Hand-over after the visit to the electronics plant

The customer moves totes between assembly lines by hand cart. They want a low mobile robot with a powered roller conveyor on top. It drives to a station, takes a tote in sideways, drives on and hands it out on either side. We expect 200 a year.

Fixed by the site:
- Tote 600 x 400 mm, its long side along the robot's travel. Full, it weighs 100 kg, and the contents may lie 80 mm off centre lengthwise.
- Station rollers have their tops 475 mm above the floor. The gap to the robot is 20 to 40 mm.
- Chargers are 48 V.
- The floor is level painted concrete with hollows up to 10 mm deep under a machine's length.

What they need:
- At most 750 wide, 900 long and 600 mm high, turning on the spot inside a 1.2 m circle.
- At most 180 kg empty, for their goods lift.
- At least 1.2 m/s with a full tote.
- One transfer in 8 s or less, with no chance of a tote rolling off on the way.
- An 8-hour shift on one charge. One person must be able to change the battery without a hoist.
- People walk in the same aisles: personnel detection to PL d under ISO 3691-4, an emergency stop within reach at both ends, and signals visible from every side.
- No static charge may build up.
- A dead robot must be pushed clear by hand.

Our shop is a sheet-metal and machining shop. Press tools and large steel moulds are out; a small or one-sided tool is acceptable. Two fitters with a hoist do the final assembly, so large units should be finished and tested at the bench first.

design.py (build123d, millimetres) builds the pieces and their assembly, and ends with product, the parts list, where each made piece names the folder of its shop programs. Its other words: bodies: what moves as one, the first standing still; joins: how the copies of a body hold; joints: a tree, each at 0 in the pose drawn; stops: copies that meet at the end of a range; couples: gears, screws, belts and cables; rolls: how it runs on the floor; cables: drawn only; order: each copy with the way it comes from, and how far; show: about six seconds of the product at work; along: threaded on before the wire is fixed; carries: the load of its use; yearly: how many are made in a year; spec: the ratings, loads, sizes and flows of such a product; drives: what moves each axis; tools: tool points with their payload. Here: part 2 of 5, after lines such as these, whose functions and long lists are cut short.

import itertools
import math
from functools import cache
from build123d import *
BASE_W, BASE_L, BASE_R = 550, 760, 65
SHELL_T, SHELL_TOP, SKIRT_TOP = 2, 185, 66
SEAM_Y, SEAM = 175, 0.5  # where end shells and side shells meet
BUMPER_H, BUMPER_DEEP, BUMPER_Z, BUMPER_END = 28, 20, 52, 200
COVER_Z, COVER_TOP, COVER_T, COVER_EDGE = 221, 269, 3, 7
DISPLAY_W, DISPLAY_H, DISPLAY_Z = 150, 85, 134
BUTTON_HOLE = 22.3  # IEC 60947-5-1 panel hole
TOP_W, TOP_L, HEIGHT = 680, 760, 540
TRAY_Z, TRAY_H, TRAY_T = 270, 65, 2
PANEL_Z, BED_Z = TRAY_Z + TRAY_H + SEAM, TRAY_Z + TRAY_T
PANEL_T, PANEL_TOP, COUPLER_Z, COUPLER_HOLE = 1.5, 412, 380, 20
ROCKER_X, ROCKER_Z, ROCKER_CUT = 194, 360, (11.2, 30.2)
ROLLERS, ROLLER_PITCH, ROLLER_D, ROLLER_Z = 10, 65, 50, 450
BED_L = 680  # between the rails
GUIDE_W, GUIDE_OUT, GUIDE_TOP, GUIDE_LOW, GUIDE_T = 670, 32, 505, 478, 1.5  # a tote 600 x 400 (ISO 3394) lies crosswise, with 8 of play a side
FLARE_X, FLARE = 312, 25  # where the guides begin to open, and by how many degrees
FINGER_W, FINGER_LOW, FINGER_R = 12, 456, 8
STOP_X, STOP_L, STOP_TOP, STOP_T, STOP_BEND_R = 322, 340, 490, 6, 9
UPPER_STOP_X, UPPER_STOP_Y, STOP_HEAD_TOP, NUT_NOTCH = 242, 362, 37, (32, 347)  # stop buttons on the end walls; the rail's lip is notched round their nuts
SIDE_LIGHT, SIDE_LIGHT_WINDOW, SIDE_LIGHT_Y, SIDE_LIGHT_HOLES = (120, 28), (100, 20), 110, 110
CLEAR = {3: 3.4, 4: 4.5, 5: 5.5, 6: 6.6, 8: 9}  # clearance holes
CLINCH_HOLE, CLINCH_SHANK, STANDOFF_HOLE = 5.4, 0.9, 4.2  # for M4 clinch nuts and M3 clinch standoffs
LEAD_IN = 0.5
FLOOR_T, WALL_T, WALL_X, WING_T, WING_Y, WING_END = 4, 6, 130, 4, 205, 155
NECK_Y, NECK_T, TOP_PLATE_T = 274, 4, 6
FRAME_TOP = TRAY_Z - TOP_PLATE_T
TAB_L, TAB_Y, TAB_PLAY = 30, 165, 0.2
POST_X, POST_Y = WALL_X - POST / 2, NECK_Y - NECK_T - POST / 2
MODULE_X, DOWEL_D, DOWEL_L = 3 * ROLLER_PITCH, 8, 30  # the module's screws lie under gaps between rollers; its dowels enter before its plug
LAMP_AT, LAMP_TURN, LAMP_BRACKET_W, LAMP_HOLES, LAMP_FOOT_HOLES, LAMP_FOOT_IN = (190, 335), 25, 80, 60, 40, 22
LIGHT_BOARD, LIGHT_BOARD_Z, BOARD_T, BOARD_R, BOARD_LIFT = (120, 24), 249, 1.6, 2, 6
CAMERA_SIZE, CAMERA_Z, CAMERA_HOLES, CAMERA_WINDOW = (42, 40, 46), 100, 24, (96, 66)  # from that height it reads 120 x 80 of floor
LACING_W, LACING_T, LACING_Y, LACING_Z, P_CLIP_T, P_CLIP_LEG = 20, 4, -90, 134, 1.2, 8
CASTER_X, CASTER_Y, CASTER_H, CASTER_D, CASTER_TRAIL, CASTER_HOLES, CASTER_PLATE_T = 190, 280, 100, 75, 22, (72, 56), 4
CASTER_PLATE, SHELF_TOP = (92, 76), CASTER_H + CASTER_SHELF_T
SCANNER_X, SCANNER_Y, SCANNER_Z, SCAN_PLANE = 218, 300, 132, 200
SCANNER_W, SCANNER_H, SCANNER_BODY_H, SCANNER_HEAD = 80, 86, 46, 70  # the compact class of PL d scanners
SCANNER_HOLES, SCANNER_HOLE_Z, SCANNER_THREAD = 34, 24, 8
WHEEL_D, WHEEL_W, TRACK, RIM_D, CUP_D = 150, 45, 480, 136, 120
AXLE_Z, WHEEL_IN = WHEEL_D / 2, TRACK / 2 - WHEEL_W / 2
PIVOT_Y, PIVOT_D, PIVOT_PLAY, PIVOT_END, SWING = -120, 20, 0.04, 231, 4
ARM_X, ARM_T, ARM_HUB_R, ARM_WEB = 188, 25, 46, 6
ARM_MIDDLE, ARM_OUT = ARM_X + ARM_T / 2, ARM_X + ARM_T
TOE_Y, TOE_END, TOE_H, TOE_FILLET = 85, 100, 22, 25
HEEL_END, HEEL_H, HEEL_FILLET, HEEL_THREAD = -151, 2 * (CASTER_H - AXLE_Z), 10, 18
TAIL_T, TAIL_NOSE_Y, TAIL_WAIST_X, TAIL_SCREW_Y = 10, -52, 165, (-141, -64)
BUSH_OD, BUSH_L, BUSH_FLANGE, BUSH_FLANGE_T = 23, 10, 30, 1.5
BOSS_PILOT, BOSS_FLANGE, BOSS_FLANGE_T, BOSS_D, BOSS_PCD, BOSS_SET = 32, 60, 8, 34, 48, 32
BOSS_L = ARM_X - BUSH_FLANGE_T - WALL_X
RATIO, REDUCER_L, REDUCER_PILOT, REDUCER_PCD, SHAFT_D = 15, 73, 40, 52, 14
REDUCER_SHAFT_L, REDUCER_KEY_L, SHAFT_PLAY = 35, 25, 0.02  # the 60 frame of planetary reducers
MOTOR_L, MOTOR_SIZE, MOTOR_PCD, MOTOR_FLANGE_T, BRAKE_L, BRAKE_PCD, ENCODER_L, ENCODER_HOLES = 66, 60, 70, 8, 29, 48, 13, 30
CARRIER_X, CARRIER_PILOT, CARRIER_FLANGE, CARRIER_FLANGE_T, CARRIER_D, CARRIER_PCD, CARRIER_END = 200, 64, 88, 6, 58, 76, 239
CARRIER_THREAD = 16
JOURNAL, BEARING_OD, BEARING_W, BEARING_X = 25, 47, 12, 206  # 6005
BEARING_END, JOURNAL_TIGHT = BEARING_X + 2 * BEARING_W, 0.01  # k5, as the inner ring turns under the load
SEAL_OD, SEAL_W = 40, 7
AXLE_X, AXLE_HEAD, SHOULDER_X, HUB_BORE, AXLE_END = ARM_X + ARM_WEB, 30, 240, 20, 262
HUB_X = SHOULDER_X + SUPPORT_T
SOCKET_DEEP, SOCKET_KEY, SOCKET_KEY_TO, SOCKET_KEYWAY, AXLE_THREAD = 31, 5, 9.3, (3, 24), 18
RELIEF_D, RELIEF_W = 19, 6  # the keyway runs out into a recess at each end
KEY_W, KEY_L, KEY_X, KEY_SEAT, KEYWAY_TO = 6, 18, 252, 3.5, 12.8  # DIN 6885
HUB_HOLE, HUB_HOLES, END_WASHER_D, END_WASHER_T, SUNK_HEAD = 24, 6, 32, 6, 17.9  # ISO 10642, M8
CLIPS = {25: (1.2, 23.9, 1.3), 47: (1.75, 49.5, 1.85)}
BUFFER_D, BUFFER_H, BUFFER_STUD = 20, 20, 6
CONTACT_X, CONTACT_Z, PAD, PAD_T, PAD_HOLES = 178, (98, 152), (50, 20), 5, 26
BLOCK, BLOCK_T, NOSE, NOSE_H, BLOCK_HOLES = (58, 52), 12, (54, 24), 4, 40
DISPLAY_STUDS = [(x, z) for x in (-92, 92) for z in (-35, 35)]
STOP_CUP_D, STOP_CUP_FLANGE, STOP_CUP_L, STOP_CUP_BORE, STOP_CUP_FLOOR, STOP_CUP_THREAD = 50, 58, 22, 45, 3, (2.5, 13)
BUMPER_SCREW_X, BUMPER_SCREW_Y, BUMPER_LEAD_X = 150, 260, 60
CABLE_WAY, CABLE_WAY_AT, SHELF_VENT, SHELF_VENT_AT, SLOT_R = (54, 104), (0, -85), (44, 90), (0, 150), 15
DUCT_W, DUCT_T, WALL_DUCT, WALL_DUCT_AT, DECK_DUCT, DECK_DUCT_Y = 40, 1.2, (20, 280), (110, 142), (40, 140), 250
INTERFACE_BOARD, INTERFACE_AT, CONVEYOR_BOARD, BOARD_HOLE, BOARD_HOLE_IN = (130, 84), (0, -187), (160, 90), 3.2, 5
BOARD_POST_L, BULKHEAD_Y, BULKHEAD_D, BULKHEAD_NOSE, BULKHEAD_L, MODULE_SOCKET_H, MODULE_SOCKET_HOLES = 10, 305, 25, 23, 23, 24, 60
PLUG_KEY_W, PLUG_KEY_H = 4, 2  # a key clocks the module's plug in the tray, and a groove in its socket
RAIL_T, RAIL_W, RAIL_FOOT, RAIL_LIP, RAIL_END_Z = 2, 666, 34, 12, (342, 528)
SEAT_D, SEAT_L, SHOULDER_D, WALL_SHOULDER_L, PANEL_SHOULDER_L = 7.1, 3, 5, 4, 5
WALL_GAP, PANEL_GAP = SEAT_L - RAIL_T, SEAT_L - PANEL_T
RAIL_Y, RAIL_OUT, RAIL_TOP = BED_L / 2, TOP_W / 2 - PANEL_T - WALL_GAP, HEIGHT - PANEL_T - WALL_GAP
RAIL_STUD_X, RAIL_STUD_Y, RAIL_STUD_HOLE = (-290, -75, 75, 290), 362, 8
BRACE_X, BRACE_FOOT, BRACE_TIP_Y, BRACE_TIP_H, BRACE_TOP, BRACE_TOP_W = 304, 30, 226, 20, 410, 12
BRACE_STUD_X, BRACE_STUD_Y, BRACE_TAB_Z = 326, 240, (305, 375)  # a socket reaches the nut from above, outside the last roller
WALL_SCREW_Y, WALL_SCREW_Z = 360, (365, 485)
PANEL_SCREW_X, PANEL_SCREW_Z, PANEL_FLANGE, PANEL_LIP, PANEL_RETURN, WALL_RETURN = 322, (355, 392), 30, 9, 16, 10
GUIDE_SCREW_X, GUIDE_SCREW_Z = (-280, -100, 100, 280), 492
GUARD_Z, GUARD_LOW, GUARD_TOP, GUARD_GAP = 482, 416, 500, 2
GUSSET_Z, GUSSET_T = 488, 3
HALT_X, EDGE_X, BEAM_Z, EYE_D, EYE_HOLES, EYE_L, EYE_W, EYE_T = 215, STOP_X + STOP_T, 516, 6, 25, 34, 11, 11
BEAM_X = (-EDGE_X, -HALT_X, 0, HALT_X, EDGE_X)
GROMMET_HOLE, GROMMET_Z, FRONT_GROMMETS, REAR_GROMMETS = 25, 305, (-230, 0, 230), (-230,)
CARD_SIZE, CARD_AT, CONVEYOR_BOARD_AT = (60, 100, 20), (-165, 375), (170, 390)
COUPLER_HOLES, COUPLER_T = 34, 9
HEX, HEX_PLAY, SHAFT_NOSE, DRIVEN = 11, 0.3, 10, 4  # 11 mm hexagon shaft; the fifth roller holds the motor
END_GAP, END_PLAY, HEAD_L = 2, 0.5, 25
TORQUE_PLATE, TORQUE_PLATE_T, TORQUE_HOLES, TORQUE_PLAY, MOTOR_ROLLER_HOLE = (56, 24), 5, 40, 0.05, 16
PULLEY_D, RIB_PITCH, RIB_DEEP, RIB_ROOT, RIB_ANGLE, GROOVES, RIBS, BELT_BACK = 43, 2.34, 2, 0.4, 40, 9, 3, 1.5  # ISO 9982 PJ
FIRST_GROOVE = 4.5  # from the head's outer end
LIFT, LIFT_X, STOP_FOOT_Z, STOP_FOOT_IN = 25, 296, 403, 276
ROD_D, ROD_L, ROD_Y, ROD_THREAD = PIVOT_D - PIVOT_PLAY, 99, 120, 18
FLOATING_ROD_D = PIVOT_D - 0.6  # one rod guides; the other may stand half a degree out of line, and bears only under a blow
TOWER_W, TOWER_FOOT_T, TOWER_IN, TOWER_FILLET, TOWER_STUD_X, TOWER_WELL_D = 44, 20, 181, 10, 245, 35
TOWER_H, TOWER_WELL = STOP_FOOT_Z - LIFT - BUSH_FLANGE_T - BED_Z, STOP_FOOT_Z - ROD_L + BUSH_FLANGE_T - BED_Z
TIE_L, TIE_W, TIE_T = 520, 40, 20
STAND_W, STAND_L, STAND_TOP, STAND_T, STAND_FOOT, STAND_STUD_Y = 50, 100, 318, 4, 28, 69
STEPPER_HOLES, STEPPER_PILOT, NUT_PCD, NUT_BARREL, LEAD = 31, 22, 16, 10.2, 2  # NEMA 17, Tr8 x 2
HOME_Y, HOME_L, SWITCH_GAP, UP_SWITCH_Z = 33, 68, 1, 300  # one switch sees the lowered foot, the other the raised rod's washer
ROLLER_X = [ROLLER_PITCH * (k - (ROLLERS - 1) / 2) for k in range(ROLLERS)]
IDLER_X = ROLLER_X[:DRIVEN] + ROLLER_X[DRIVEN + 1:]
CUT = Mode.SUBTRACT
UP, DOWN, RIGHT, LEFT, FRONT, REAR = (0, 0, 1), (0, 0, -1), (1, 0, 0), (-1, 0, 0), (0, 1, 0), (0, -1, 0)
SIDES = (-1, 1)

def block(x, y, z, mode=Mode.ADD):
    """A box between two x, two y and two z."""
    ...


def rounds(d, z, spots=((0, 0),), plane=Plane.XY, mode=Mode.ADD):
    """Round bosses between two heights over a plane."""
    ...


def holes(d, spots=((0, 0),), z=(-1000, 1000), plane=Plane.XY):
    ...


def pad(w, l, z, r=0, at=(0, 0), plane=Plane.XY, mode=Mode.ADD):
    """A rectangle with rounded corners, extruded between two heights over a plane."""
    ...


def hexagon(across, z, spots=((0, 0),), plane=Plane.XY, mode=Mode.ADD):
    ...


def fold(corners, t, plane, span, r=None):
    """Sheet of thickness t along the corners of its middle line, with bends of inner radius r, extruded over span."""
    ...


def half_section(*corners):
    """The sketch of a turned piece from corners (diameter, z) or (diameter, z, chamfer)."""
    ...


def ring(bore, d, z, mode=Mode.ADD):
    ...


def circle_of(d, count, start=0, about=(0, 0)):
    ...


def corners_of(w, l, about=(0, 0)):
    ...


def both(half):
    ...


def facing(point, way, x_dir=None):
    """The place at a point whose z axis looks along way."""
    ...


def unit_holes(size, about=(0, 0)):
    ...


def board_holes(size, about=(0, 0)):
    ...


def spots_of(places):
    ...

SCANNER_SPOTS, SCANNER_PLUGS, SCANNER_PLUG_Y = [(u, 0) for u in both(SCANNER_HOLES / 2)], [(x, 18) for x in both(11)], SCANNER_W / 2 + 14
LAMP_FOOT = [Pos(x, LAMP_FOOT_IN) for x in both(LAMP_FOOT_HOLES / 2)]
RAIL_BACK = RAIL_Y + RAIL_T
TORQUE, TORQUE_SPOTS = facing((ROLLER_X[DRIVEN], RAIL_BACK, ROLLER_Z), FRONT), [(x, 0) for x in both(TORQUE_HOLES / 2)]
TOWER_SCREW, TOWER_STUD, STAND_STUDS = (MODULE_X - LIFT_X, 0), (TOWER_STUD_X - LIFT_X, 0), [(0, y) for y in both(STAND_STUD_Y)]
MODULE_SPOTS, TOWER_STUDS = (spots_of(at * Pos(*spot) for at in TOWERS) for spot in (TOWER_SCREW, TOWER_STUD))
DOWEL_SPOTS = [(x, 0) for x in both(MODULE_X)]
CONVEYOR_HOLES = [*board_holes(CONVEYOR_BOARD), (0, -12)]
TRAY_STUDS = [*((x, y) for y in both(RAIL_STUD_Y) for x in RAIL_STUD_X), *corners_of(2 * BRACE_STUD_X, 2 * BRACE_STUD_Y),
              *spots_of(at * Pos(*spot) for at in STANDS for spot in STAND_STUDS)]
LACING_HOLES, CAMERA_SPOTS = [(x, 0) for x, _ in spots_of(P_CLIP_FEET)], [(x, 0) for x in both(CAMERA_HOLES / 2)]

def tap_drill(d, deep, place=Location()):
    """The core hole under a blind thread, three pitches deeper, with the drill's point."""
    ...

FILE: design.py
@cache
def make_light_bracket():
    t = SHELL_T
    with BuildPart() as angle:
        fold([(t / 2, -26), (t / 2, -t / 2), (LAMP_FOOT_IN + 9, -t / 2)], t, Plane.YZ, both(LAMP_BRACKET_W / 2))
        holes(CLEAR[4], spots_of(LAMP_FOOT))
        holes(STANDOFF_HOLE, [(x, LIGHT_BOARD_Z - FRAME_TOP) for x in both(LAMP_HOLES / 2)], plane=Plane.XZ)
    return angle.part


def board(size, spots):
    with BuildPart() as bare:
        pad(*size, (0, BOARD_T), BOARD_R)
        holes(BOARD_HOLE, spots)
    return bare.part


@cache
def make_light_board():
    return board(LIGHT_BOARD, [(x, 0) for x in both(LAMP_HOLES / 2)])


@cache
def make_interface_board():
    return board(INTERFACE_BOARD, board_holes(INTERFACE_BOARD))


@cache
def make_conveyor_board():
    return board(CONVEYOR_BOARD, CONVEYOR_HOLES)


STOP_CUP_RIM, STOP_CUP_CORE, FINE = 2, 47.8, 1.5


@cache
def make_stop_cup():
    """The well that the stop button sits in; M50 x 1.5 for a gland nut."""
    near, far = STOP_CUP_THREAD
    with BuildPart() as cup:
        revolve(half_section((STOP_CUP_BORE, STOP_CUP_RIM, 1), (STOP_CUP_FLANGE, STOP_CUP_RIM, 1), (STOP_CUP_FLANGE, 0), (STOP_CUP_D, 0), (STOP_CUP_D, 1 - far),
                             (STOP_CUP_CORE, -far), (STOP_CUP_CORE, -STOP_CUP_L, LEAD_IN), (BUTTON_HOLE, -STOP_CUP_L), (BUTTON_HOLE, STOP_CUP_FLOOR - STOP_CUP_L),
                             (STOP_CUP_BORE, STOP_CUP_FLOOR - STOP_CUP_L)), Axis.Z)
        ring(STOP_CUP_CORE, STOP_CUP_D, (-near, 0), CUT)  # the thread's relief
    return cup.part


@cache
def make_contact_block():
    with BuildPart() as insulator:
        pad(*BLOCK, (-BLOCK_T, 0), 6)
        pad(*NOSE, (0, NOSE_H), NOSE[1])
        holes(CLEAR[5], [(x, 0) for x in both(PAD_HOLES / 2)])
        holes(4, [(0, y) for y in both(BLOCK_HOLES / 2)])
    return insulator.part


@cache
def make_contact_pad():
    with BuildPart() as copper:
        pad(*PAD, (0, PAD_T), PAD[1])
        holes(5, [(x, 0) for x in both(PAD_HOLES / 2)])
    return copper.part


# ---------------------------------------------------------------- Drive units and suspension

def arm_outline():
    with BuildSketch() as outline:
        Circle(ARM_HUB_R)
        Rectangle(TOE_END, TOE_H, align=(Align.MIN, Align.CENTER))
        Rectangle(-HEEL_END, HEEL_H, align=(Align.MAX, Align.CENTER))
        fillet(outline.vertices().filter_by_position(Axis.X, ARM_HUB_R / 2, ARM_HUB_R), TOE_FILLET)
        fillet(outline.vertices().filter_by_position(Axis.X, -ARM_HUB_R, -ARM_HUB_R / 2), HEEL_FILLET)
        fillet(outline.vertices().group_by(Axis.X)[-1] + outline.vertices().group_by(Axis.X)[0], 3)
    return outline.sketch


CARRIER_HOLES, REDUCER_HOLES = circle_of(CARRIER_PCD, 4, 45), circle_of(REDUCER_PCD, 4, 45)
HEEL_HOLES = [facing((y, side * HEEL_H / 2, ARM_T / 2), (0, side, 0)) for side in SIDES for y in TAIL_SCREW_Y]


@cache
def make_drive_arm():
    """Symmetric about its long axis, so that it serves left and right."""
    with BuildPart() as arm:
        extrude(arm_outline(), amount=ARM_T, dir=UP)
        revolve(half_section((0, 0), (REDUCER_PILOT + 2 * LEAD_IN, 0), (REDUCER_PILOT, LEAD_IN), (REDUCER_PILOT, ARM_WEB), (CARRIER_PILOT, ARM_WEB),
                             (CARRIER_PILOT, ARM_T - LEAD_IN), (CARRIER_PILOT + 2 * LEAD_IN, ARM_T), (0, ARM_T)), Axis.Z, mode=CUT)
        holes(BUSH_OD, [(PIVOT_Y, 0)])
        chamfer([e for e in arm.edges().filter_by(GeomType.CIRCLE) if abs(e.radius - BUSH_OD / 2) < 0.01], LEAD_IN)
        holes(CLEAR[5], REDUCER_HOLES)
        holes(6, CARRIER_HOLES, (ARM_T - CARRIER_THREAD, ARM_T))
        for x, y in CARRIER_HOLES:
            tap_drill(6, CARRIER_THREAD, Pos(x, y, ARM_T))
        for place in HEEL_HOLES:
            holes(8, z=(-HEEL_THREAD, 0), plane=Plane(place))
            tap_drill(8, HEEL_THREAD, place)
    return arm.part


@cache
def make_caster_tail():
    """Carries the rear caster behind the arm's pivot. It lies as on the right; turned over, it serves on the left."""
    (left, back), _, _, (right, front) = corners_of(*CASTER_PLATE, (CASTER_X, -CASTER_Y))
    with BuildPart() as tail:
        with BuildSketch() as outline:
            Polygon((left, back), (right, back), (right, TAIL_SCREW_Y[0] + 8), (ARM_OUT, PIVOT_Y + 15), (ARM_OUT, TAIL_NOSE_Y), (ARM_X, TAIL_NOSE_Y),
                    (TAIL_WAIST_X, TAIL_SCREW_Y[0] + 8), (TAIL_WAIST_X, front + TAIL_WAIST_X - left), (left, front), align=None)
            fillet(outline.vertices(), 8)
        extrude(amount=TAIL_T)
        holes(8, corners_of(*CASTER_HOLES, (CASTER_X, -CASTER_Y)))
        holes(CLEAR[8], [(ARM_MIDDLE, y) for y in TAIL_SCREW_Y])
    return tail.part


@cache
def make_bearing_carrier():
    """z counts from the pilot's end."""
    flange, seat, end, bearing = ARM_OUT - CARRIER_X, BEARING_END - CARRIER_X, CARRIER_END - CARRIER_X, BEARING_X - CARRIER_X
    _, groove, wide = CLIPS[BEARING_OD]
    with BuildPart() as carrier:
        revolve(half_section((BEARING_OD, 0, LEAD_IN), (CARRIER_PILOT - 0.04, 0, 1), (CARRIER_PILOT - 0.04, flange), (CARRIER_FLANGE, flange, LEAD_IN),
                             (CARRIER_FLANGE, flange + CARRIER_FLANGE_T, LEAD_IN), (CARRIER_D, flange + CARRIER_FLANGE_T), (CARRIER_D, end, 1),
                             (SEAL_OD, end, LEAD_IN), (SEAL_OD, seat), (BEARING_OD, seat)), Axis.Z)
        holes(groove, z=(bearing - wide, bearing))
        holes(CLEAR[6], CARRIER_HOLES)
    return carrier.part


@cache
def make_axle():
    """z counts from the end that takes the reducer's keyed shaft."""
    bearing, clip, hub, end = (x - AXLE_X for x in (BEARING_X, BEARING_END, SHOULDER_X, AXLE_END))
    seat, (_, groove, wide), (mouth, run_out) = JOURNAL + JOURNAL_TIGHT, CLIPS[JOURNAL], SOCKET_KEYWAY
    with BuildPart() as axle:
        revolve(half_section((0, SOCKET_DEEP), (SHAFT_D, SOCKET_DEEP), (SHAFT_D, mouth, LEAD_IN), (RELIEF_D, mouth), (RELIEF_D, 0, LEAD_IN), (AXLE_HEAD, 0, LEAD_IN),
                             (AXLE_HEAD, bearing, 0.3), (seat, bearing), (seat, hub, 1), (HUB_BORE - 0.02, hub), (HUB_BORE - 0.02, end, LEAD_IN), (0, end)), Axis.Z)
        ring(groove, AXLE_HEAD, (clip, clip + wide), CUT)
        holes(RELIEF_D, z=(run_out, run_out + RELIEF_W))  # room for the broach's end and its chips
        block((0, SOCKET_KEY_TO), both(SOCKET_KEY / 2), SOCKET_KEYWAY, CUT)
        pad(KEY_W, KEY_L, (HUB_BORE / 2 - KEY_SEAT, HUB_BORE), KEY_W, (0, KEY_X - AXLE_X), Plane.YZ, CUT)
        holes(8, z=(end - AXLE_THREAD, end))
        tap_drill(8, AXLE_THREAD, Pos(0, 0, end))
    return axle.part


@cache
def make_wheel_hub():
    web = HUB_X - WHEEL_IN
    with BuildPart() as hub:
        revolve(half_section((CUP_D, 0, 1), (RIM_D, 0), (RIM_D, WHEEL_W), (HUB_BORE, WHEEL_W, LEAD_IN), (HUB_BORE, web, 0.3), (CUP_D, web)), Axis.Z)
        holes(HUB_HOLE, circle_of(CARRIER_PCD, HUB_HOLES))
        block((0, KEYWAY_TO), both(KEY_W / 2), (0, WHEEL_W), CUT)
    return hub.part


@cache
def make_tyre():
    with BuildPart() as tyre:
        ring(RIM_D, WHEEL_D, (0, WHEEL_W))
        fillet(tyre.edges().filter_by(GeomType.CIRCLE).sort_by(SortBy.RADIUS)[-2:], 4)
    return tyre.part


@cache
def make_axle_washer():
    """A thick end washer for a countersunk screw."""
    with BuildPart() as washer:
        revolve(half_section((CLEAR[8], 0), (END_WASHER_D, 0), (END_WASHER_D, END_WASHER_T, LEAD_IN), (SUNK_HEAD, END_WASHER_T),
                             (CLEAR[8], END_WASHER_T - (SUNK_HEAD - CLEAR[8]) / 2)), Axis.Z)
    return washer.part


@cache
def make_pivot_shaft():
    d = PIVOT_D - PIVOT_PLAY
    with BuildPart() as shaft:
        revolve(half_section((0, -PIVOT_END), (d, -PIVOT_END, 1), (d, PIVOT_END, 1), (0, PIVOT_END)), Axis.Z)
    return shaft.part


BOSS_HOLES = circle_of(BOSS_PCD, 4, 45)


@cache
def make_pivot_boss():
    back = WALL_T + BOSS_FLANGE_T
    with BuildPart() as boss:
        revolve(half_section((PIVOT_D, 0, LEAD_IN), (BOSS_PILOT, 0, 1), (BOSS_PILOT, WALL_T), (BOSS_FLANGE, WALL_T, LEAD_IN), (BOSS_FLANGE, back, LEAD_IN),
                             (BOSS_D, back), (BOSS_D, BOSS_L, LEAD_IN), (PIVOT_D, BOSS_L, LEAD_IN)), Axis.Z)
        holes(CLEAR[6], BOSS_HOLES)
        holes(6, [(0, BOSS_SET)], (0, BOSS_D), Plane.YZ)  # set screw
    return boss.part


# ---------------------------------------------------------------- Conveyor

@cache
def make_deck_tray():
    t, x, y = TRAY_T, TOP_W / 2, TOP_L / 2
    with BuildPart() as tray:
        fold([(t / 2 - x, TRAY_H), (t / 2 - x, t / 2), (x - t / 2, t / 2), (x - t / 2, TRAY_H)], t, Plane.XZ, both(y - 2 * t))
        fold([(t / 2 - y, TRAY_H), (t / 2 - y, t / 2), (y - t / 2, t / 2), (y - t / 2, TRAY_H)], t, Plane.YZ, both(x - 2 * t))
        for side in SIDES:  # ears that close the corners
            block(both(x), (side * y, side * (y - t)), (2 * t + 1, TRAY_H))
            block((side * x, side * (x - t)), both(y - t - SEAM), (2 * t + 1, TRAY_H))
        holes(CLEAR[8], MODULE_SPOTS)
        holes(DOWEL_D + 0.3, DOWEL_SPOTS)
        holes(18, corners_of(2 * POST_X, 2 * POST_Y))  # over the top plate's screw heads
        holes(6, TRAY_STUDS + TOWER_STUDS)
        holes(BULKHEAD_D + 0.4, [(0, BULKHEAD_Y)])
        block(both(PLUG_KEY_W / 2 + 0.15), (BULKHEAD_Y, BULKHEAD_Y + BULKHEAD_D / 2 + PLUG_KEY_H + 0.5), (-1, t + 1), CUT)  # clocks the plug
    return tray.part


EYE_SPOTS = [(x, BEAM_Z + v) for x in BEAM_X for v in both(EYE_HOLES / 2)]
PANEL_SPOTS, WALL_SPOTS = [(PANEL_SCREW_X, z) for z in PANEL_SCREW_Z], [(WALL_SCREW_Y, z) for z in WALL_SCREW_Z]
WEB = dict(z=(-RAIL_BACK - 1, 0), plane=Plane.XZ)


def rail(grommets, shafts):
    """A hollow end wall, as it stands at the front. To change a roller or a belt, the front wall cover comes off, and the guide with its guard;
    the roller's sprung shaft is then pressed in, and that end swings up out of its belts."""
    t, y, x = RAIL_T, RAIL_Y + RAIL_T / 2, RAIL_OUT - RAIL_T / 2
    with BuildPart() as wall:
        fold([(RAIL_Y + RAIL_FOOT, BED_Z + t / 2), (y, BED_Z + t / 2), (y, RAIL_TOP - t / 2), (RAIL_Y + RAIL_LIP, RAIL_TOP - t / 2)], t, Plane.YZ, both(RAIL_W / 2))
        fold([(-x, RAIL_Y + RAIL_FOOT), (-x, y), (x, y), (x, RAIL_Y + RAIL_FOOT)], t, Plane.XY, RAIL_END_Z)
        hexagon(HEX + HEX_PLAY, spots=[(x, ROLLER_Z) for x in shafts], mode=CUT, **WEB)
        holes(CLEAR[4], [(x, GUIDE_SCREW_Z) for x in GUIDE_SCREW_X] + PANEL_SPOTS, **WEB)
        holes(CLEAR[SHOULDER_D], [(-x, z) for x, z in PANEL_SPOTS], **WEB)
        holes(GROMMET_HOLE, [(x, GROMMET_Z) for x in grommets], **WEB)
        holes(RAIL_STUD_HOLE, [(x, RAIL_STUD_Y) for x in RAIL_STUD_X])  # wide, to set the rollers' end play
        block([UPPER_STOP_X + u for u in both(NUT_NOTCH[0] / 2)], (NUT_NOTCH[1], RAIL_Y + RAIL_LIP + 1), (RAIL_TOP - RAIL_T - 1, RAIL_TOP + 1), CUT)
        for spot in itertools.product(both(BRACE_X + t / 2), BRACE_TAB_Z):  # the braces' tabs
            pad(t + TAB_PLAY, TAB_L + TAB_PLAY, at=spot, mode=CUT, **WEB)
        holes(SEAT_D, WALL_SPOTS, (0, TOP_W), Plane.YZ)
        holes(CLINCH_HOLE, WALL_SPOTS, (-TOP_W, 0), Plane.YZ)
    return wall.part


@cache
def make_front_rail():
    with BuildPart() as wall:
        add(rail(FRONT_GROMMETS, IDLER_X))
        holes(MOTOR_ROLLER_HOLE, [(ROLLER_X[DRIVEN], ROLLER_Z)], **WEB)
        holes(5, [(ROLLER_X[DRIVEN] + u, ROLLER_Z) for u, _ in TORQUE_SPOTS], **WEB)
        holes(EYE_D, [(x, BEAM_Z) for x in BEAM_X], **WEB)  # light beams
        holes(3, EYE_SPOTS, **WEB)
        holes(STANDOFF_HOLE, [(CONVEYOR_BOARD_AT[0] - u, CONVEYOR_BOARD_AT[1] + v) for u, v in CONVEYOR_HOLES], **WEB)
        holes(4, [(CARD_AT[0] + v, CARD_AT[1] + u) for u, v in unit_holes(CARD_SIZE)], **WEB)
    return wall.part


@cache
def make_rear_rail():
    return rail(REAR_GROMMETS, ROLLER_X)


@cache
def make_rail_brace():
    """A knee that holds a rail upright against braking and pushing. It is welded to the rail, and its foot stands on a stud of the tray."""
    t, x, z = RAIL_T, BRACE_X + RAIL_T / 2, BED_Z + RAIL_T / 2
    with BuildPart() as brace:
        fold([(x, BRACE_TOP), (x, z), (BRACE_X + BRACE_FOOT, z)], t, Plane.XZ, (-RAIL_Y, -BRACE_TIP_Y))
        with BuildSketch(Plane.YZ):
            Polygon((BRACE_TIP_Y, BED_Z + BRACE_TIP_H), (RAIL_Y - BRACE_TOP_W, BRACE_TOP), (BRACE_TIP_Y, BRACE_TOP), align=None)
        extrude(amount=TOP_W, dir=RIGHT, mode=CUT)
        for tab_z in BRACE_TAB_Z:
            pad(t, TAB_L, (-RAIL_BACK, -RAIL_Y), at=(x, tab_z), plane=Plane.XZ)
        holes(RAIL_STUD_HOLE, [(BRACE_STUD_X, BRACE_STUD_Y)])
    return brace.part


@cache
def make_mirrored_rail_brace():
    with BuildPart() as brace:
        add(make_rail_brace())
        mirror(about=Plane.YZ, mode=Mode.REPLACE)
    return brace.part


def wall_cover(switch):
    t, x, y = PANEL_T, TOP_W / 2, TOP_L / 2
    with BuildPart() as cover:
        fold([(t / 2 - x, RAIL_Y), (t / 2 - x, y - t / 2), (x - t / 2, y - t / 2), (x - t / 2, RAIL_Y)], t, Plane.XY, (PANEL_Z + 2 * t, HEIGHT - 2 * t))
        fold([(y - WALL_RETURN, PANEL_Z + t / 2), (y - t / 2, PANEL_Z + t / 2), (y - t / 2, HEIGHT - t / 2), (RAIL_Y, HEIGHT - t / 2)], t, Plane.YZ, both(x - 2 * t))
        block(both(x), (RAIL_Y, y - 2 * t - 1), (HEIGHT - t, HEIGHT))  # ears that close the corners
        for side in SIDES:
            block((side * x, side * (x - t)), (RAIL_Y, y - 2 * t - 1), (PANEL_Z, HEIGHT - t - SEAM))
        holes(CLEAR[4], WALL_SPOTS, (0, TOP_W), Plane.YZ)
        holes(CLEAR[SHOULDER_D], WALL_SPOTS, (-TOP_W, 0), Plane.YZ)
        holes(BUTTON_HOLE, [(UPPER_STOP_X, UPPER_STOP_Y)], (HEIGHT - 5, HEIGHT + 5))
        if switch:
            pad(*ROCKER_CUT, (-y - 1, 0), 0, (-ROCKER_X, ROCKER_Z), Plane.XZ, CUT)
    return cover.part


@cache
def make_front_wall_cover():
    return wall_cover(False)


@cache
def make_rear_wall_cover():
    return wall_cover(True)


@cache
def make_side_panel():
    t, x, y = PANEL_T, TOP_W / 2, RAIL_Y - PANEL_GAP - PANEL_T / 2
    with BuildPart() as panel:
        fold([(x - PANEL_FLANGE, -y), (x - t / 2, -y), (x - t / 2, y), (x - PANEL_FLANGE, y)], t, Plane.XY, (PANEL_Z + 2 * t + 1, PANEL_TOP - 2 * t - 1))
        fold([(x - PANEL_RETURN, PANEL_Z + t / 2), (x - t / 2, PANEL_Z + t / 2), (x - t / 2, PANEL_TOP - t / 2), (x - PANEL_LIP, PANEL_TOP - t / 2)],
             t, Plane.XZ, both(RAIL_Y - PANEL_GAP - 2 * t))
        holes(SEAT_D, PANEL_SPOTS, (-TOP_L, 0), Plane.XZ)
        holes(CLINCH_HOLE, PANEL_SPOTS, (0, TOP_L), Plane.XZ)
        holes(COUPLER_HOLE, [(0, COUPLER_Z)], plane=Plane.YZ)
        holes(CLEAR[3], [(y, COUPLER_Z) for y in both(COUPLER_HOLES / 2)], plane=Plane.YZ)
        pad(*SIDE_LIGHT_WINDOW, (0, TOP_W), SIDE_LIGHT_WINDOW[1], (SIDE_LIGHT_Y, COUPLER_Z), Plane.YZ, CUT)
        holes(CLEAR[3], [(SIDE_LIGHT_Y + u, COUPLER_Z) for u in both(SIDE_LIGHT_HOLES / 2)], plane=Plane.YZ)
    return panel.part


GUIDE_Y = RAIL_Y - GUIDE_OUT
FLARE_BACK = (GUIDE_W / 2 - FLARE_X) * math.tan(math.radians(FLARE))


@cache
def make_guide():
    """Its flared ends lead the tote in; two fingers hang between the rollers."""
    t, y, end = GUIDE_T, GUIDE_Y + GUIDE_T / 2, GUIDE_W / 2
    with BuildPart() as guide:
        fold([(RAIL_Y - t / 2, GUIDE_SCREW_Z - 8), (RAIL_Y - t / 2, GUIDE_TOP - t / 2), (y, GUIDE_TOP - t / 2), (y, GUIDE_LOW)], t, Plane.YZ, both(end))
        with BuildSketch():  # the top is cut back over each flare, with a relief at the bend
            Polygon((FLARE_X - 2, 0), (end, 0), (end, y + FLARE_BACK), (FLARE_X - 2, GUIDE_Y + 3 * t), align=None)
            mirror(about=Plane.YZ)
        extrude(amount=HEIGHT, dir=UP, mode=CUT)
        fold([(-end, y + FLARE_BACK), (-FLARE_X, y), (FLARE_X, y), (end, y + FLARE_BACK)], t, Plane.XY, (GUIDE_LOW, GUIDE_TOP - 3 * t))
        for x in both(ROLLER_PITCH):
            pad(FINGER_W, GUIDE_LOW - FINGER_LOW + 5, (-GUIDE_Y - t, -GUIDE_Y), 3, (x, (GUIDE_LOW + FINGER_LOW + 5) / 2), Plane.XZ)
        roots = guide.edges().filter_by(Axis.Y).filter_by_position(Axis.Z, GUIDE_LOW - 1, GUIDE_LOW + 1).filter_by_position(Axis.X, *both(2 * ROLLER_PITCH))
        fillet(roots, FINGER_R)
        holes(CLINCH_HOLE, [(x, GUIDE_SCREW_Z) for x in GUIDE_SCREW_X], (-RAIL_Y - 1, 3 - RAIL_Y), Plane.XZ)
    return guide.part


@cache
def make_guide_gusset():
    """Fills the wedge behind a flare, so that the push of a tote goes straight into the rail."""
    t, turn = GUIDE_T, math.radians(FLARE)
    inside = lambda x: (x, GUIDE_Y + t / 2 + t / 2 / math.cos(turn) + (x - FLARE_X) * math.tan(turn))
    root, tip = FLARE_X + 1, GUIDE_W / 2 - 1
    with BuildPart() as gusset:
        with BuildSketch():
            Polygon(inside(root), inside(tip), (tip, RAIL_Y - t), (root, RAIL_Y - t), align=None)
        extrude(amount=GUSSET_T)
    return gusset.part

@cache
def make_belt_guard():
    """Lies inside the front guide. Its comb fills the gaps between the rollers, and a flap shuts each end."""
    t, slot = GUIDE_T, ROLLER_D + 2 * GUARD_GAP
    comb, back, lid, end = GUIDE_Y + 1.5 * t, RAIL_Y - 1.5 * t, GUARD_Z + t / 2, ROLLER_X[-1] + slot / 2 + t
    with BuildPart() as guard:
        fold([(comb, GUARD_LOW), (comb, lid), (back, lid), (back, GUARD_TOP)], t, Plane.YZ, both(FLARE_X - 4))
        for x in ROLLER_X:
            pad(slot, 3 * slot, (-comb - t, t - comb), slot, (x, ROLLER_Z - slot), Plane.XZ, CUT)
        for x in both(ROLLER_X[-1] + slot / 2):  # no sharp tip at the comb's ends
            pad(slot, slot, (-comb - t, t - comb), 0, (x, ROLLER_Z), Plane.XZ, CUT)
        fold([(-end, GUARD_LOW), (-end, lid), (end, lid), (end, GUARD_LOW)], t, Plane.XZ, (2 * t - back, -comb - 4 * t))
        for x in both(end):
            block((x - t / 2, x + t / 2), (GUIDE_Y, RAIL_Y - 1), (GUARD_LOW, ROLLER_Z + ROLLER_D / 2 - 1))
        holes(CLINCH_HOLE, [(x, GUIDE_SCREW_Z) for x in GUIDE_SCREW_X], plane=Plane.XZ)
    return guard.part


GROOVE_Z = [FIRST_GROOVE + k * RIB_PITCH for k in range(GROOVES)]
rib_half = lambda deep: RIB_ROOT / 2 + (RIB_DEEP - deep) * math.tan(math.radians(RIB_ANGLE / 2))
NUT_HOLES = circle_of(NUT_PCD, 4, 45)


@cache
def make_stop_plate():
    """The origin lies under the foot, on the lead screw. The foot stays below the side panel's lip over its whole length, so no gap closes on a finger."""
    t, x = STOP_T, STOP_X - LIFT_X + STOP_T / 2
    with BuildPart() as angle:
        fold([(STOP_FOOT_IN - LIFT_X, t / 2), (x, t / 2), (x, STOP_TOP - STOP_FOOT_Z)], t, Plane.XZ, both(STOP_L / 2), STOP_BEND_R)  # the foot
        fillet(angle.edges().filter_by(Axis.X).group_by(Axis.Z)[-1], 5)
        holes(CLEAR[8], [(0, y) for y in both(ROD_Y)])
        holes(NUT_BARREL + 0.2)
        holes(3, NUT_HOLES)
    return angle.part


@cache
def make_stop_stand():
    """A hat that carries stepper and home switch."""
    t, y, top = STAND_T, STAND_L / 2 + STAND_T / 2, STAND_TOP - BED_Z - STAND_T / 2
    with BuildPart() as hat:
        fold([(-y - STAND_FOOT, t / 2), (-y, t / 2), (-y, top), (y, top), (y, t / 2), (y + STAND_FOOT, t / 2)], t, Plane.YZ, both(STAND_W / 2))
        holes(CLEAR[6], STAND_STUDS)
        holes(STEPPER_PILOT + 0.3)
        holes(CLEAR[3], corners_of(STEPPER_HOLES, STEPPER_HOLES))
        holes(8, [(0, HOME_Y)])  # M8 x 1
    return hat.part


def tower_outline():
    with BuildSketch(Plane.XZ) as outline:
        Rectangle(TOWER_W, TOWER_H, align=(Align.CENTER, Align.MIN))
        Rectangle(LIFT_X - TOWER_IN, TOWER_FOOT_T, align=(Align.MAX, Align.MIN))
        fillet(outline.vertices().sort_by_distance((-TOWER_W / 2, TOWER_FOOT_T))[0], TOWER_FILLET)
    return outline.sketch


@cache
def make_guide_tower():
    """Holds the two bushes of a rod, and leads a blow on the stop through its foot into a tie bar."""
    with BuildPart() as tower:
        extrude(tower_outline(), amount=TOWER_W / 2, both=True)
        revolve(half_section((0, 0), (TOWER_WELL_D, 0), (TOWER_WELL_D, TOWER_WELL), (BUSH_OD + 2 * LEAD_IN, TOWER_WELL), (BUSH_OD, TOWER_WELL + LEAD_IN),
                             (BUSH_OD, TOWER_H - LEAD_IN), (BUSH_OD + 2 * LEAD_IN, TOWER_H), (0, TOWER_H)), Axis.Z, mode=CUT)
        holes(CLEAR[8], [TOWER_SCREW])
        holes(CLEAR[6], [TOWER_STUD])
        holes(8, [(0, UP_SWITCH_Z - BED_Z)], (-TOWER_W, 0), Plane.XZ)  # M8 x 1
    return tower.part


TIE_HOLES = [(CLEAR[size], side * x) for size, x in ((8, MODULE_X), (6, TOWER_STUD_X)) for side in SIDES]


@cache
def make_tie_bar():
    """Joins a left and a right tower, so that a blow on a stop goes into both side walls and bends neither tray nor top plate."""
    with BuildPart() as bar:
        pad(TIE_L, TIE_W, (0, TIE_T))
        for d, x in TIE_HOLES:
            holes(d, [(x, 0)])
    return bar.part


def stop_rod(d):
    """The washer under its foot ends the stop's rise."""
    with BuildPart() as rod:
        revolve(half_section((0, -ROD_L), (d, -ROD_L, 1), (d, 0, 1), (0, 0)), Axis.Z)
        for end in (Location(), facing((0, 0, -ROD_L), DOWN)):
            holes(8, z=(-ROD_THREAD, 0), plane=Plane(end))
            tap_drill(8, ROD_THREAD, end)
    return rod.part


@cache
def make_guide_rod():
    return stop_rod(ROD_D)


@cache
def make_floating_rod():
    return stop_rod(FLOATING_ROD_D)


# ---------------------------------------------------------------- Standard parts

CAP_HEAD = {3: (5.5, 2.5), 4: (7, 3), 5: (8.5, 4), 6: (10, 5), 8: (13, 6)}  # ISO 4762: head, key
BUTTON_HEAD = {3: (5.7, 1.65, 2), 4: (7.6, 2.2, 2.5), 5: (9.5, 2.75, 3), 6: (10.5, 3.3, 4)}  # ISO 7380: head, height, key


@cache
def make_cap_screw(d, length):
    head, key = CAP_HEAD[d]
    with BuildPart() as screw:
        revolve(half_section((0, -length), (d, -length, d / 10), (d, 0), (head, 0), (head, d, d / 10), (0, d)), Axis.Z)
        hexagon(key, (d / 2, d), mode=CUT)
    return screw.part


@cache
def make_button_screw(d, length):
    head, high, key = BUTTON_HEAD[d]
    with BuildPart() as screw:
        revolve(half_section((0, -length), (d, -length, d / 10), (d, 0), (head, 0), (head, 0.15 * high), (0.8 * head, 0.65 * high), (0.45 * head, high), (0, high)), Axis.Z)
        hexagon(key, (0.4 * high, high), mode=CUT)
    return screw.part


@cache
def make_shoulder_screw(length):
    """The origin lies on the shoulder's end, which seats on the nut."""
    with BuildPart() as screw:
        revolve(half_section((0, -5), (4, -5, 0.4), (4, 0), (SHOULDER_D, 0), (SHOULDER_D, length), (8, length), (8, length + 1.8, 0.4), (0, length + 1.8)), Axis.Z)
        hexagon(2.5, (length, length + 2), mode=CUT)
    return screw.part


@cache
def make_set_screw():
    with BuildPart() as screw:
        revolve(half_section((0, -8), (6, -8, 0.6), (6, 0), (0, 0)), Axis.Z)
        hexagon(3, (-3, 0), mode=CUT)
    return screw.part


@cache
def make_sunk_screw():
    with BuildPart() as screw:
        revolve(half_section((0, -20), (8, -20, 0.8), (8, (8 - SUNK_HEAD) / 2), (SUNK_HEAD, 0), (0, 0)), Axis.Z)
        hexagon(5, (-3.5, 0), mode=CUT)
    return screw.part


@cache
def make_nut(d, across, high, flange=0):
    with BuildPart() as nut:
        hexagon(across, (0, high))
        if flange:
            rounds(flange, (0, 1.1))
        holes(d)
    return nut.part


@cache
def make_ring(bore, d, high):
    """Washers, ring nuts and tapped standoffs."""
    with BuildPart() as part:
        ring(bore, d, (0, high))
    return part.part


@cache
def make_bearing_ring(bore, d, wide):
    with BuildPart() as race:
        ring(bore, d, (0, wide))
        chamfer(race.edges().filter_by(GeomType.CIRCLE), 0.3)
    return race.part


@cache
def make_pin(d, length):
    """Dowels and flush clinch studs."""
    with BuildPart() as pin:
        revolve(half_section((0, 0), (d, 0), (d, length, d / 10), (0, length)), Axis.Z)
    return pin.part


@cache
def make_clinch_nut():
    with BuildPart() as nut:
        rounds(7.9, (0, 2))
        rounds(CLINCH_HOLE, (-CLINCH_SHANK, 0))
        holes(4)
    return nut.part


@cache
def make_circlip(size, inside=False):
    t, groove, _ = CLIPS[size]
    wide = 0.11 * size
    with BuildPart() as clip:
        ring(groove - 2 * wide, groove, (0, t)) if inside else ring(groove, groove + 2 * wide, (0, t))
        block(both(0.09 * size), (-size, 0), (0, t), CUT)
    return clip.part


@cache
def make_wheel_key():
    with BuildPart() as key:
        pad(KEY_W, KEY_L, (0, KEY_W), KEY_W)
    return key.part


@cache
def make_pivot_bush():
    with BuildPart() as bush:
        revolve(half_section((PIVOT_D, -BUSH_L), (BUSH_OD, -BUSH_L, LEAD_IN), (BUSH_OD, 0), (BUSH_FLANGE, 0),
                             (BUSH_FLANGE, BUSH_FLANGE_T), (PIVOT_D, BUSH_FLANGE_T)), Axis.Z)
    return bush.part


@cache
def make_shaft_seal():
    with BuildPart() as seal:
        revolve(half_section((SEAL_OD, 0), (SEAL_OD, SEAL_W), (SEAL_OD - 4, SEAL_W), (SEAL_OD - 4, 2), (JOURNAL + 5, 2), (JOURNAL + 4, 5.5), (JOURNAL, 5.5),
                             (JOURNAL, 4.5), (JOURNAL + 2, 0)), Axis.Z)
    return seal.part


COLLAR_D, COLLAR_W, COLLAR_SCREW_AT, COLLAR_SEAT, COLLAR_SLIT = 40, 15, 15, 5, 1.5


@cache
def make_pivot_collar():
    screw = dict(spots=[(COLLAR_SCREW_AT, COLLAR_W / 2)], plane=Plane.XZ)
    with BuildPart() as collar:
        ring(PIVOT_D, COLLAR_D, (0, COLLAR_W))
        block((0, COLLAR_D), both(COLLAR_SLIT / 2), (0, COLLAR_W), CUT)
        holes(6, **screw)
        holes(CLEAR[6], z=(-COLLAR_D, 0), **screw)
        holes(10.4, z=(-COLLAR_D, -COLLAR_SEAT), **screw)
    return collar.part


@cache
def make_buffer_stud():
    with BuildPart() as stud:
        rounds(BUFFER_D, (0, 2))
        rounds(6, (-BUFFER_STUD, 0))
    return stud.part


@cache
def make_buffer_rubber():
    with BuildPart() as rubber:
        rounds(BUFFER_D, (2, BUFFER_H))
    return rubber.part


COVER_POST_L = FRAME_TOP - COVER_Z - COVER_T


@cache
def make_cover_standoff():
    with BuildPart() as post:
        hexagon(7, (0, COVER_POST_L))
        rounds(4, (-TOP_PLATE_T, 0))
        holes(4, z=(COVER_POST_L - 10, COVER_POST_L))
    return post.part


@cache
def make_grommet():
    with BuildPart() as grommet:
        revolve(half_section((20, 2.5), (31, 2.5, 1), (31, 0), (GROMMET_HOLE, 0), (GROMMET_HOLE, -RAIL_T), (GROMMET_HOLE + 1.6, -RAIL_T), (GROMMET_HOLE - 1, -RAIL_T - 3),
                             (20, -RAIL_T - 3)), Axis.Z)
    return grommet.part


@cache
def make_oblong_grommet(w, l, t):
    with BuildPart() as grommet:
        for out, z in ((4, (0, 2)), (0, (-t, 0)), (0.8, (-t - 1.5, -t))):  # flange, waist and barb
            pad(w + 2 * out, l + 2 * out, z, SLOT_R + out)
        pad(w - 4, l - 4, both(10), SLOT_R - 2, mode=CUT)
    return grommet.part


@cache
def make_duct(high, length):
    """Base and lid as one."""
    with BuildPart() as duct:
        block(both(DUCT_W / 2), both(length / 2), (0, high))
        block(both(DUCT_W / 2 - DUCT_T), both(length), (DUCT_T, high - DUCT_T), CUT)
    return duct.part


@cache
def make_p_clip(d):
    """Drawn screwed shut; the lead runs along y."""
    t, axis, screw = P_CLIP_T, [(0, P_CLIP_T + d / 2)], P_CLIP_LEG + d / 2
    with BuildPart() as clip:
        block((0, screw + 5), both(5), (0, 2 * t))
        fillet(clip.edges().filter_by(Axis.Z).group_by(Axis.X)[-1], 4)
        rounds(d + 2 * t, both(5), axis, Plane.XZ)
        holes(d, axis, plane=Plane.XZ)
        holes(4.4, [(screw, 0)])
    return clip.part


LUG_T, LUG_L, LUG_AXIS = 0.8, 17.8, 2


@cache
def make_ring_terminal():
    with BuildPart() as lug:
        rounds(9.5, (0, LUG_T))
        block((0, 8), both(1.7), (0, LUG_T))
        rounds(4.9, (7.3, LUG_L), [(0, LUG_AXIS)], Plane.YZ)
        holes(5.3)
    return lug.part


@cache
def make_belt():
    """Three PJ ribs on a backing, round two pulleys a roller pitch apart."""
    r, deep, half = PULLEY_D / 2, RIB_DEEP - 0.3, RIBS * RIB_PITCH / 2
    ribs = [(r - d, z + s * rib_half(d)) for z in (-RIB_PITCH, 0, RIB_PITCH) for d, s in ((0, -1), (deep, -1), (deep, 1), (0, 1))]
    with BuildPart() as belt:
        with BuildSketch(Plane.YZ):
            with BuildLine():
                Polyline((r, -half), *ribs, (r, half), (r + BELT_BACK, half), (r + BELT_BACK, -half), close=True)
            make_face()
        with BuildLine():
            Line((0, r), (ROLLER_PITCH, r))
            ThreePointArc((ROLLER_PITCH, r), (ROLLER_PITCH + r, 0), (ROLLER_PITCH, -r))
            Line((ROLLER_PITCH, -r), (0, -r))
            ThreePointArc((0, -r), (-r, 0), (0, r))
        sweep()
    return belt.part


# ---------------------------------------------------------------- Bought drive parts

MOTOR_HOLES, BRAKE_HOLES, ENCODER_SPOTS = circle_of(MOTOR_PCD, 4, 45), circle_of(BRAKE_PCD, 3), [(0, y) for y in both(ENCODER_HOLES / 2)]
MOTOR_PILOT, MOTOR_SHAFT_L, TAIL_D, ENCODER_PLUGS = 50, 28, 8, 10


@cache
def make_reducer_case():
    with BuildPart() as case:
        pad(MOTOR_SIZE, MOTOR_SIZE, (-REDUCER_L, 14 - REDUCER_L), 5)
        rounds(MOTOR_SIZE, (14 - REDUCER_L, 0))
        rounds(REDUCER_PILOT - 0.02, (0, 3))
        holes(MOTOR_PILOT, z=(-REDUCER_L, 3.2 - REDUCER_L))
        holes(26.05, z=(-REDUCER_L, -30))
        holes(44, z=(-30, -8))
        holes(17.05)
        holes(5, REDUCER_HOLES, (-12, 0))
        holes(5, MOTOR_HOLES, (-REDUCER_L, 11 - REDUCER_L))
    return case.part


@cache
def make_reducer_input():
    with BuildPart() as pinion:
        rounds(26, (4 - REDUCER_L, -30))
        rounds(12, (-30, -21))
        holes(SHAFT_D, z=(-REDUCER_L, MOTOR_SHAFT_L - REDUCER_L))
        block((0, SOCKET_KEY_TO), both(SOCKET_KEY / 2), (-REDUCER_L, MOTOR_SHAFT_L - REDUCER_L), CUT)
    return pinion.part


@cache
def make_reducer_output():
    with BuildPart() as carrier:
        rounds(43, (-20.5, -8.1))
        rounds(17, (-9, 5))
        rounds(SHAFT_D - SHAFT_PLAY, (5, REDUCER_SHAFT_L))
        pad(SOCKET_KEY, REDUCER_KEY_L, (4, SOCKET_KEY_TO - 0.3), SOCKET_KEY, (0, REDUCER_SHAFT_L - 2.5 - REDUCER_KEY_L / 2), Plane.YZ)
    return carrier.part


@cache
def make_motor_stator():
    with BuildPart() as case:
        pad(MOTOR_SIZE, MOTOR_SIZE, (-MOTOR_FLANGE_T, 0), 5)
        rounds(MOTOR_SIZE - 1, (-MOTOR_L, -MOTOR_FLANGE_T))
        rounds(MOTOR_PILOT - 0.02, (0, 3))
        for z in range(-52, -14, 6):  # cooling grooves
            ring(MOTOR_SIZE - 4, MOTOR_SIZE, (z, z + 2), CUT)
        block((-40, -26), both(9), (-47, -25))  # power plug
        holes(31, z=(-52, -14))
        holes(15.05)
        holes(CLEAR[5], MOTOR_HOLES)
        holes(3, BRAKE_HOLES, (-MOTOR_L, 8 - MOTOR_L))
    return case.part


@cache
def make_motor_rotor():
    with BuildPart() as rotor:
        rounds(30, (-51.9, -14.1))
        rounds(15, (-MOTOR_L, 3))
        rounds(SHAFT_D, (3, MOTOR_SHAFT_L))
        rounds(TAIL_D, (-MOTOR_L - BRAKE_L - 10, -MOTOR_L))
        pad(SOCKET_KEY, 20, (4, SOCKET_KEY_TO - 0.3), SOCKET_KEY, (0, 16), Plane.YZ)
        for z in (-MOTOR_L, -MOTOR_L - BRAKE_L):  # keys for brake and encoder
            pad(2, 8, (2, 4.8), 2, (0, z - 5), Plane.YZ)
    return rotor.part


@cache
def make_brake_body():
    with BuildPart() as body:
        rounds(56, (8.2, BRAKE_L))  # coil
        rounds(55, (5, 8))  # armature plate
        rounds(5.5, (0, 9), BRAKE_HOLES)
        block((-34, -26), both(4), (14, 22))  # lead plug
        holes(15)
        holes(3.2, BRAKE_HOLES)
        holes(3, ENCODER_SPOTS, (BRAKE_L - 6, BRAKE_L))
    return body.part


@cache
def make_brake_disc():
    with BuildPart() as disc:
        rounds(40, (0.1, 4.9))
        rounds(14, (0.1, 10))
        holes(TAIL_D)
        block((0, 5), both(1), (0, 10), CUT)
    return disc.part


@cache
def make_encoder_body():
    with BuildPart() as body:
        rounds(40, (0, ENCODER_L))
        block((-28, -16), both(ENCODER_PLUGS), (2, 12))  # a plug for each channel
        holes(23, z=(0, ENCODER_L - 2))
        holes(CLEAR[3], ENCODER_SPOTS)
    return body.part


@cache
def make_encoder_disc():
    with BuildPart() as disc:
        rounds(14, (0.1, ENCODER_L - 2.1))
        rounds(22, (6, 7))
        holes(TAIL_D)
        block((0, 5), both(1), (0, ENCODER_L), CUT)
    return disc.part


CASTER_AXLE = (0, -CASTER_TRAIL, CASTER_D / 2 - CASTER_H)


@cache
def make_caster_plate():
    with BuildPart() as plate:
        pad(*CASTER_PLATE, (-CASTER_PLATE_T, 0), 8)
        rounds(56, (-11.9, -CASTER_PLATE_T))  # upper race
        rounds(16, (-17, -11))  # king pin
        rounds(24, (-19, -17))
        holes(CLEAR[8], corners_of(*CASTER_HOLES))
    return plate.part


@cache
def make_caster_fork():
    with BuildPart() as fork:
        rounds(54, (-22, -12))
        with BuildSketch(Plane.YZ):
            with Locations(CASTER_AXLE[1:]):
                Circle(14)
            with Locations((0, -21)):
                Rectangle(48, 2)
            make_hull()
        extrude(amount=5.5, both=True)
        holes(16.1, z=(-17, 0))
        holes(24.2, z=(-19.2, -16.9))
        holes(12.1, [CASTER_AXLE[1:]], plane=Plane.YZ)
    return fork.part


@cache
def make_caster_wheels():
    with BuildPart() as wheels:
        for side in SIDES:
            rounds(CASTER_D, (side * 5.7, side * 28))
        fillet(wheels.edges().filter_by(GeomType.CIRCLE), 3)
        for side in SIDES:
            ring(22, 58, (side * 25, side * 28), CUT)
        rounds(12, both(6))
    return wheels.part


@cache
def make_roller_tube():
    """Tube, bearing ends and ribbed head as one; z counts from the head's end."""
    length, root = BED_L - 2 * END_GAP, PULLEY_D - 2 * RIB_DEEP
    with BuildPart() as tube:
        revolve(half_section((15.05, 0), (PULLEY_D, 0, LEAD_IN), (PULLEY_D, HEAD_L), (ROLLER_D, HEAD_L, LEAD_IN), (ROLLER_D, length, LEAD_IN), (15.05, length),
                             (15.05, length - 20), (47, length - 20), (47, HEAD_L + 20), (15.05, HEAD_L + 20)), Axis.Z)
        for z in GROOVE_Z:
            revolve(half_section((PULLEY_D, z - rib_half(0)), (PULLEY_D, z + rib_half(0)), (root, z + RIB_ROOT / 2), (root, z - RIB_ROOT / 2)), Axis.Z, mode=CUT)
    return tube.part


@cache
def make_roller_shaft():
    """Its sprung ends snap into the rails; z counts from the rear rail."""
    with BuildPart() as shaft:
        hexagon(HEX, (-SHAFT_NOSE, BED_L + SHAFT_NOSE))
        for z, way in ((0, 1), (BED_L, -1)):  # the bearings' inner rings
            rounds(15, (z + way * END_PLAY, z + way * 20))
            rounds(19, (z + way * END_PLAY, z + way * (END_GAP - 0.1)))
    return shaft.part


@cache
def make_motor_roller_stator():
    with BuildPart() as stator:
        add(make_roller_shaft())
        rounds(44, (BED_L / 2, BED_L - HEAD_L - END_GAP - 20.1))  # motor, gear and brake
    return stator.part


@cache
def make_torque_plate():
    with BuildPart() as plate:
        pad(*TORQUE_PLATE, (0, TORQUE_PLATE_T), 6)
        hexagon(HEX + TORQUE_PLAY, (0, TORQUE_PLATE_T), mode=CUT)
        holes(CLEAR[5], TORQUE_SPOTS)
    return plate.part


@cache
def make_stepper_body():
    with BuildPart() as body:
        pad(42.3, 42.3, (-34, 0))
        chamfer(body.edges().filter_by(Axis.Z), 4.5)
        rounds(STEPPER_PILOT, (0, 2))
        block((-28, -20), both(8), (-26, -18))  # plug
        holes(8.1, z=(-7, 2))
        holes(3, corners_of(STEPPER_HOLES, STEPPER_HOLES), (-4.5, 0))
    return body.part


@cache
def make_lead_screw():
    with BuildPart() as screw:
        revolve(half_section((0, -6.8), (8, -6.8), (8, 100, 0.8), (0, 100)), Axis.Z)
    return screw.part


NUT_FLANGE_T = 3.5


@cache
def make_lead_nut():
    with BuildPart() as nut:
        rounds(NUT_BARREL, (-13.5, 1.5))
        rounds(22, (-NUT_FLANGE_T, 0))
        holes(8.1)
        holes(3.5, NUT_HOLES)
    return nut.part


# ---------------------------------------------------------------- Bought controls, sensors and supply

@cache
def make_bumper():
    """A safety edge on its rail, formed round the rear end."""
    with BuildPart() as edge:
        block(both(BASE_W / 2 + BUMPER_DEEP), (-BASE_L / 2 - BUMPER_DEEP, -BUMPER_END), both(BUMPER_H / 2))
        fillet(edge.edges().filter_by(Axis.Z).group_by(Axis.Y)[0], BASE_R + BUMPER_DEEP)
        fillet(edge.edges().filter_by(Axis.Z).group_by(Axis.Y)[-1], BUMPER_DEEP - 2)
        fillet([e for face in edge.faces().filter_by(Axis.Z) for e in face.edges()], 12)
        pad(BASE_W, BASE_L, both(BUMPER_H), BASE_R, mode=CUT)
        holes(4, [(x, 0) for x in both(BUMPER_SCREW_X)], (0, BASE_L / 2 + 8), Plane.XZ)
        holes(4, [(-BUMPER_SCREW_Y, 0)], both(BASE_W / 2 + 8), Plane.YZ)
    return edge.part


DISPLAY_EAR_T = 3


@cache
def make_display_case():
    with BuildPart() as case:
        pad(168, 96, (-24, 0), 4)
        pad(200, 86, (-DISPLAY_EAR_T, 0), 4)
        for x in both(50):  # plugs
            pad(14, 10, (-30, -24), 1, (x, 5))
        holes(CLEAR[4], DISPLAY_STUDS)
    return case.part


@cache
def make_display_glass():
    with BuildPart() as glass:
        pad(DISPLAY_W - 1, DISPLAY_H - 1, (0, SHELL_T), 2)
    return glass.part


@cache
def make_stop_button_body():
    with BuildPart() as body:
        rounds(29.5, (0, 11))
        rounds(22, (-14, 0))
        pad(15, 15, (-42, -14), 1)  # contacts
        holes(14.1, z=(-6, 11))
    return body.part


@cache
def make_stop_button_head():
    with BuildPart() as head:
        rounds(40, (25, STOP_HEAD_TOP))
        fillet(head.edges().group_by(Axis.Z)[-1], 7)
        rounds(14, (-1, 25))
    return head.part


@cache
def make_button_body(bezel):
    with BuildPart() as body:
        revolve(half_section((0, -30), (19, -30), (19, -16), (22, -16), (22, 0), (bezel, 0), (bezel, 2.5, 1.2), (17.2, 2.5), (17.2, -4), (0, -4)), Axis.Z)
    return body.part


@cache
def make_button_cap():
    with BuildPart() as cap:
        rounds(17, (-1, 2.8))
        chamfer(cap.edges().group_by(Axis.Z)[-1], 0.5)
    return cap.part


@cache
def make_service_socket():
    """A panel socket under its rubber cap."""
    with BuildPart() as socket:
        pad(28, 28, (0, 3), 5)
        pad(24, 24, (3, 10), 6)
        rounds(22, (-16, 0))
        pad(15, 14, (-28, -16), 1)
    return socket.part


ROCKER_PIVOT, ROCKER_SWING = -1, 10


@cache
def make_rocker_housing():
    w, l = ROCKER_CUT
    with BuildPart() as housing:
        pad(w + 4, l + 3, (0, 2), 1)
        pad(w - 0.3, l - 0.3, (-18, 0))
        with BuildSketch(Plane.YZ):  # snap wings
            Polygon((l / 2 - 0.2, -PANEL_T), (l / 2 - 0.2, -9), (l / 2 + 0.5, -PANEL_T - 0.3), align=None)
            mirror(about=Plane.YZ)
        extrude(amount=3, both=True)
        pad(w - 2, l - 4, (-5.1, 2), mode=CUT)
        holes(2.1, [(0, ROCKER_PIVOT)], plane=Plane.YZ)
    return housing.part


@cache
def make_rocker():
    w, l = ROCKER_CUT[0] - 2.2, ROCKER_CUT[1] - 6
    with BuildPart() as rocker:
        with BuildSketch(Plane.YZ):
            Polygon((-l / 2, -3), (l / 2, -3), (l / 2, 5), (0, 3), (-l / 2, 5), align=None)
        extrude(amount=w / 2, both=True)
        rounds(2, both(w / 2 + 0.9), [(0, ROCKER_PIVOT)], Plane.YZ)
    return rocker.part


@cache
def make_scanner():
    low, high = (SCAN_PLANE - SCANNER_Z + z for z in both(12))  # the window
    with BuildPart() as scanner:
        pad(SCANNER_W, SCANNER_W, (0, SCANNER_BODY_H), 12)
        revolve(half_section((0, SCANNER_BODY_H), (SCANNER_HEAD, SCANNER_BODY_H), (SCANNER_HEAD, low), (SCANNER_HEAD - 8, low), (SCANNER_HEAD - 2, high),
                             (SCANNER_HEAD, high), (SCANNER_HEAD, SCANNER_H, 2), (0, SCANNER_H)), Axis.Z)
        rounds(13, (-SCANNER_PLUG_Y, 1 - SCANNER_W / 2), SCANNER_PLUGS, Plane.XZ)  # M12 plugs
        holes(4, [(u, SCANNER_HOLE_Z) for u, _ in SCANNER_SPOTS], (-SCANNER_W / 2, SCANNER_THREAD - SCANNER_W / 2), Plane.YZ)
    return scanner.part


@cache
def make_floor_camera():
    """The origin lies on the lens, in the middle of its ring light."""
    w, l, h = CAMERA_SIZE
    with BuildPart() as camera:
        pad(w, l, (2, h), 3)
        rounds(l - 4, (0, 2))
        rounds(10, (h, h + 8))  # plug
        holes(4, [(x, LACING_Z - CAMERA_Z) for x, _ in CAMERA_SPOTS], (l / 2 - 8, l / 2), Plane.XZ)
    return camera.part
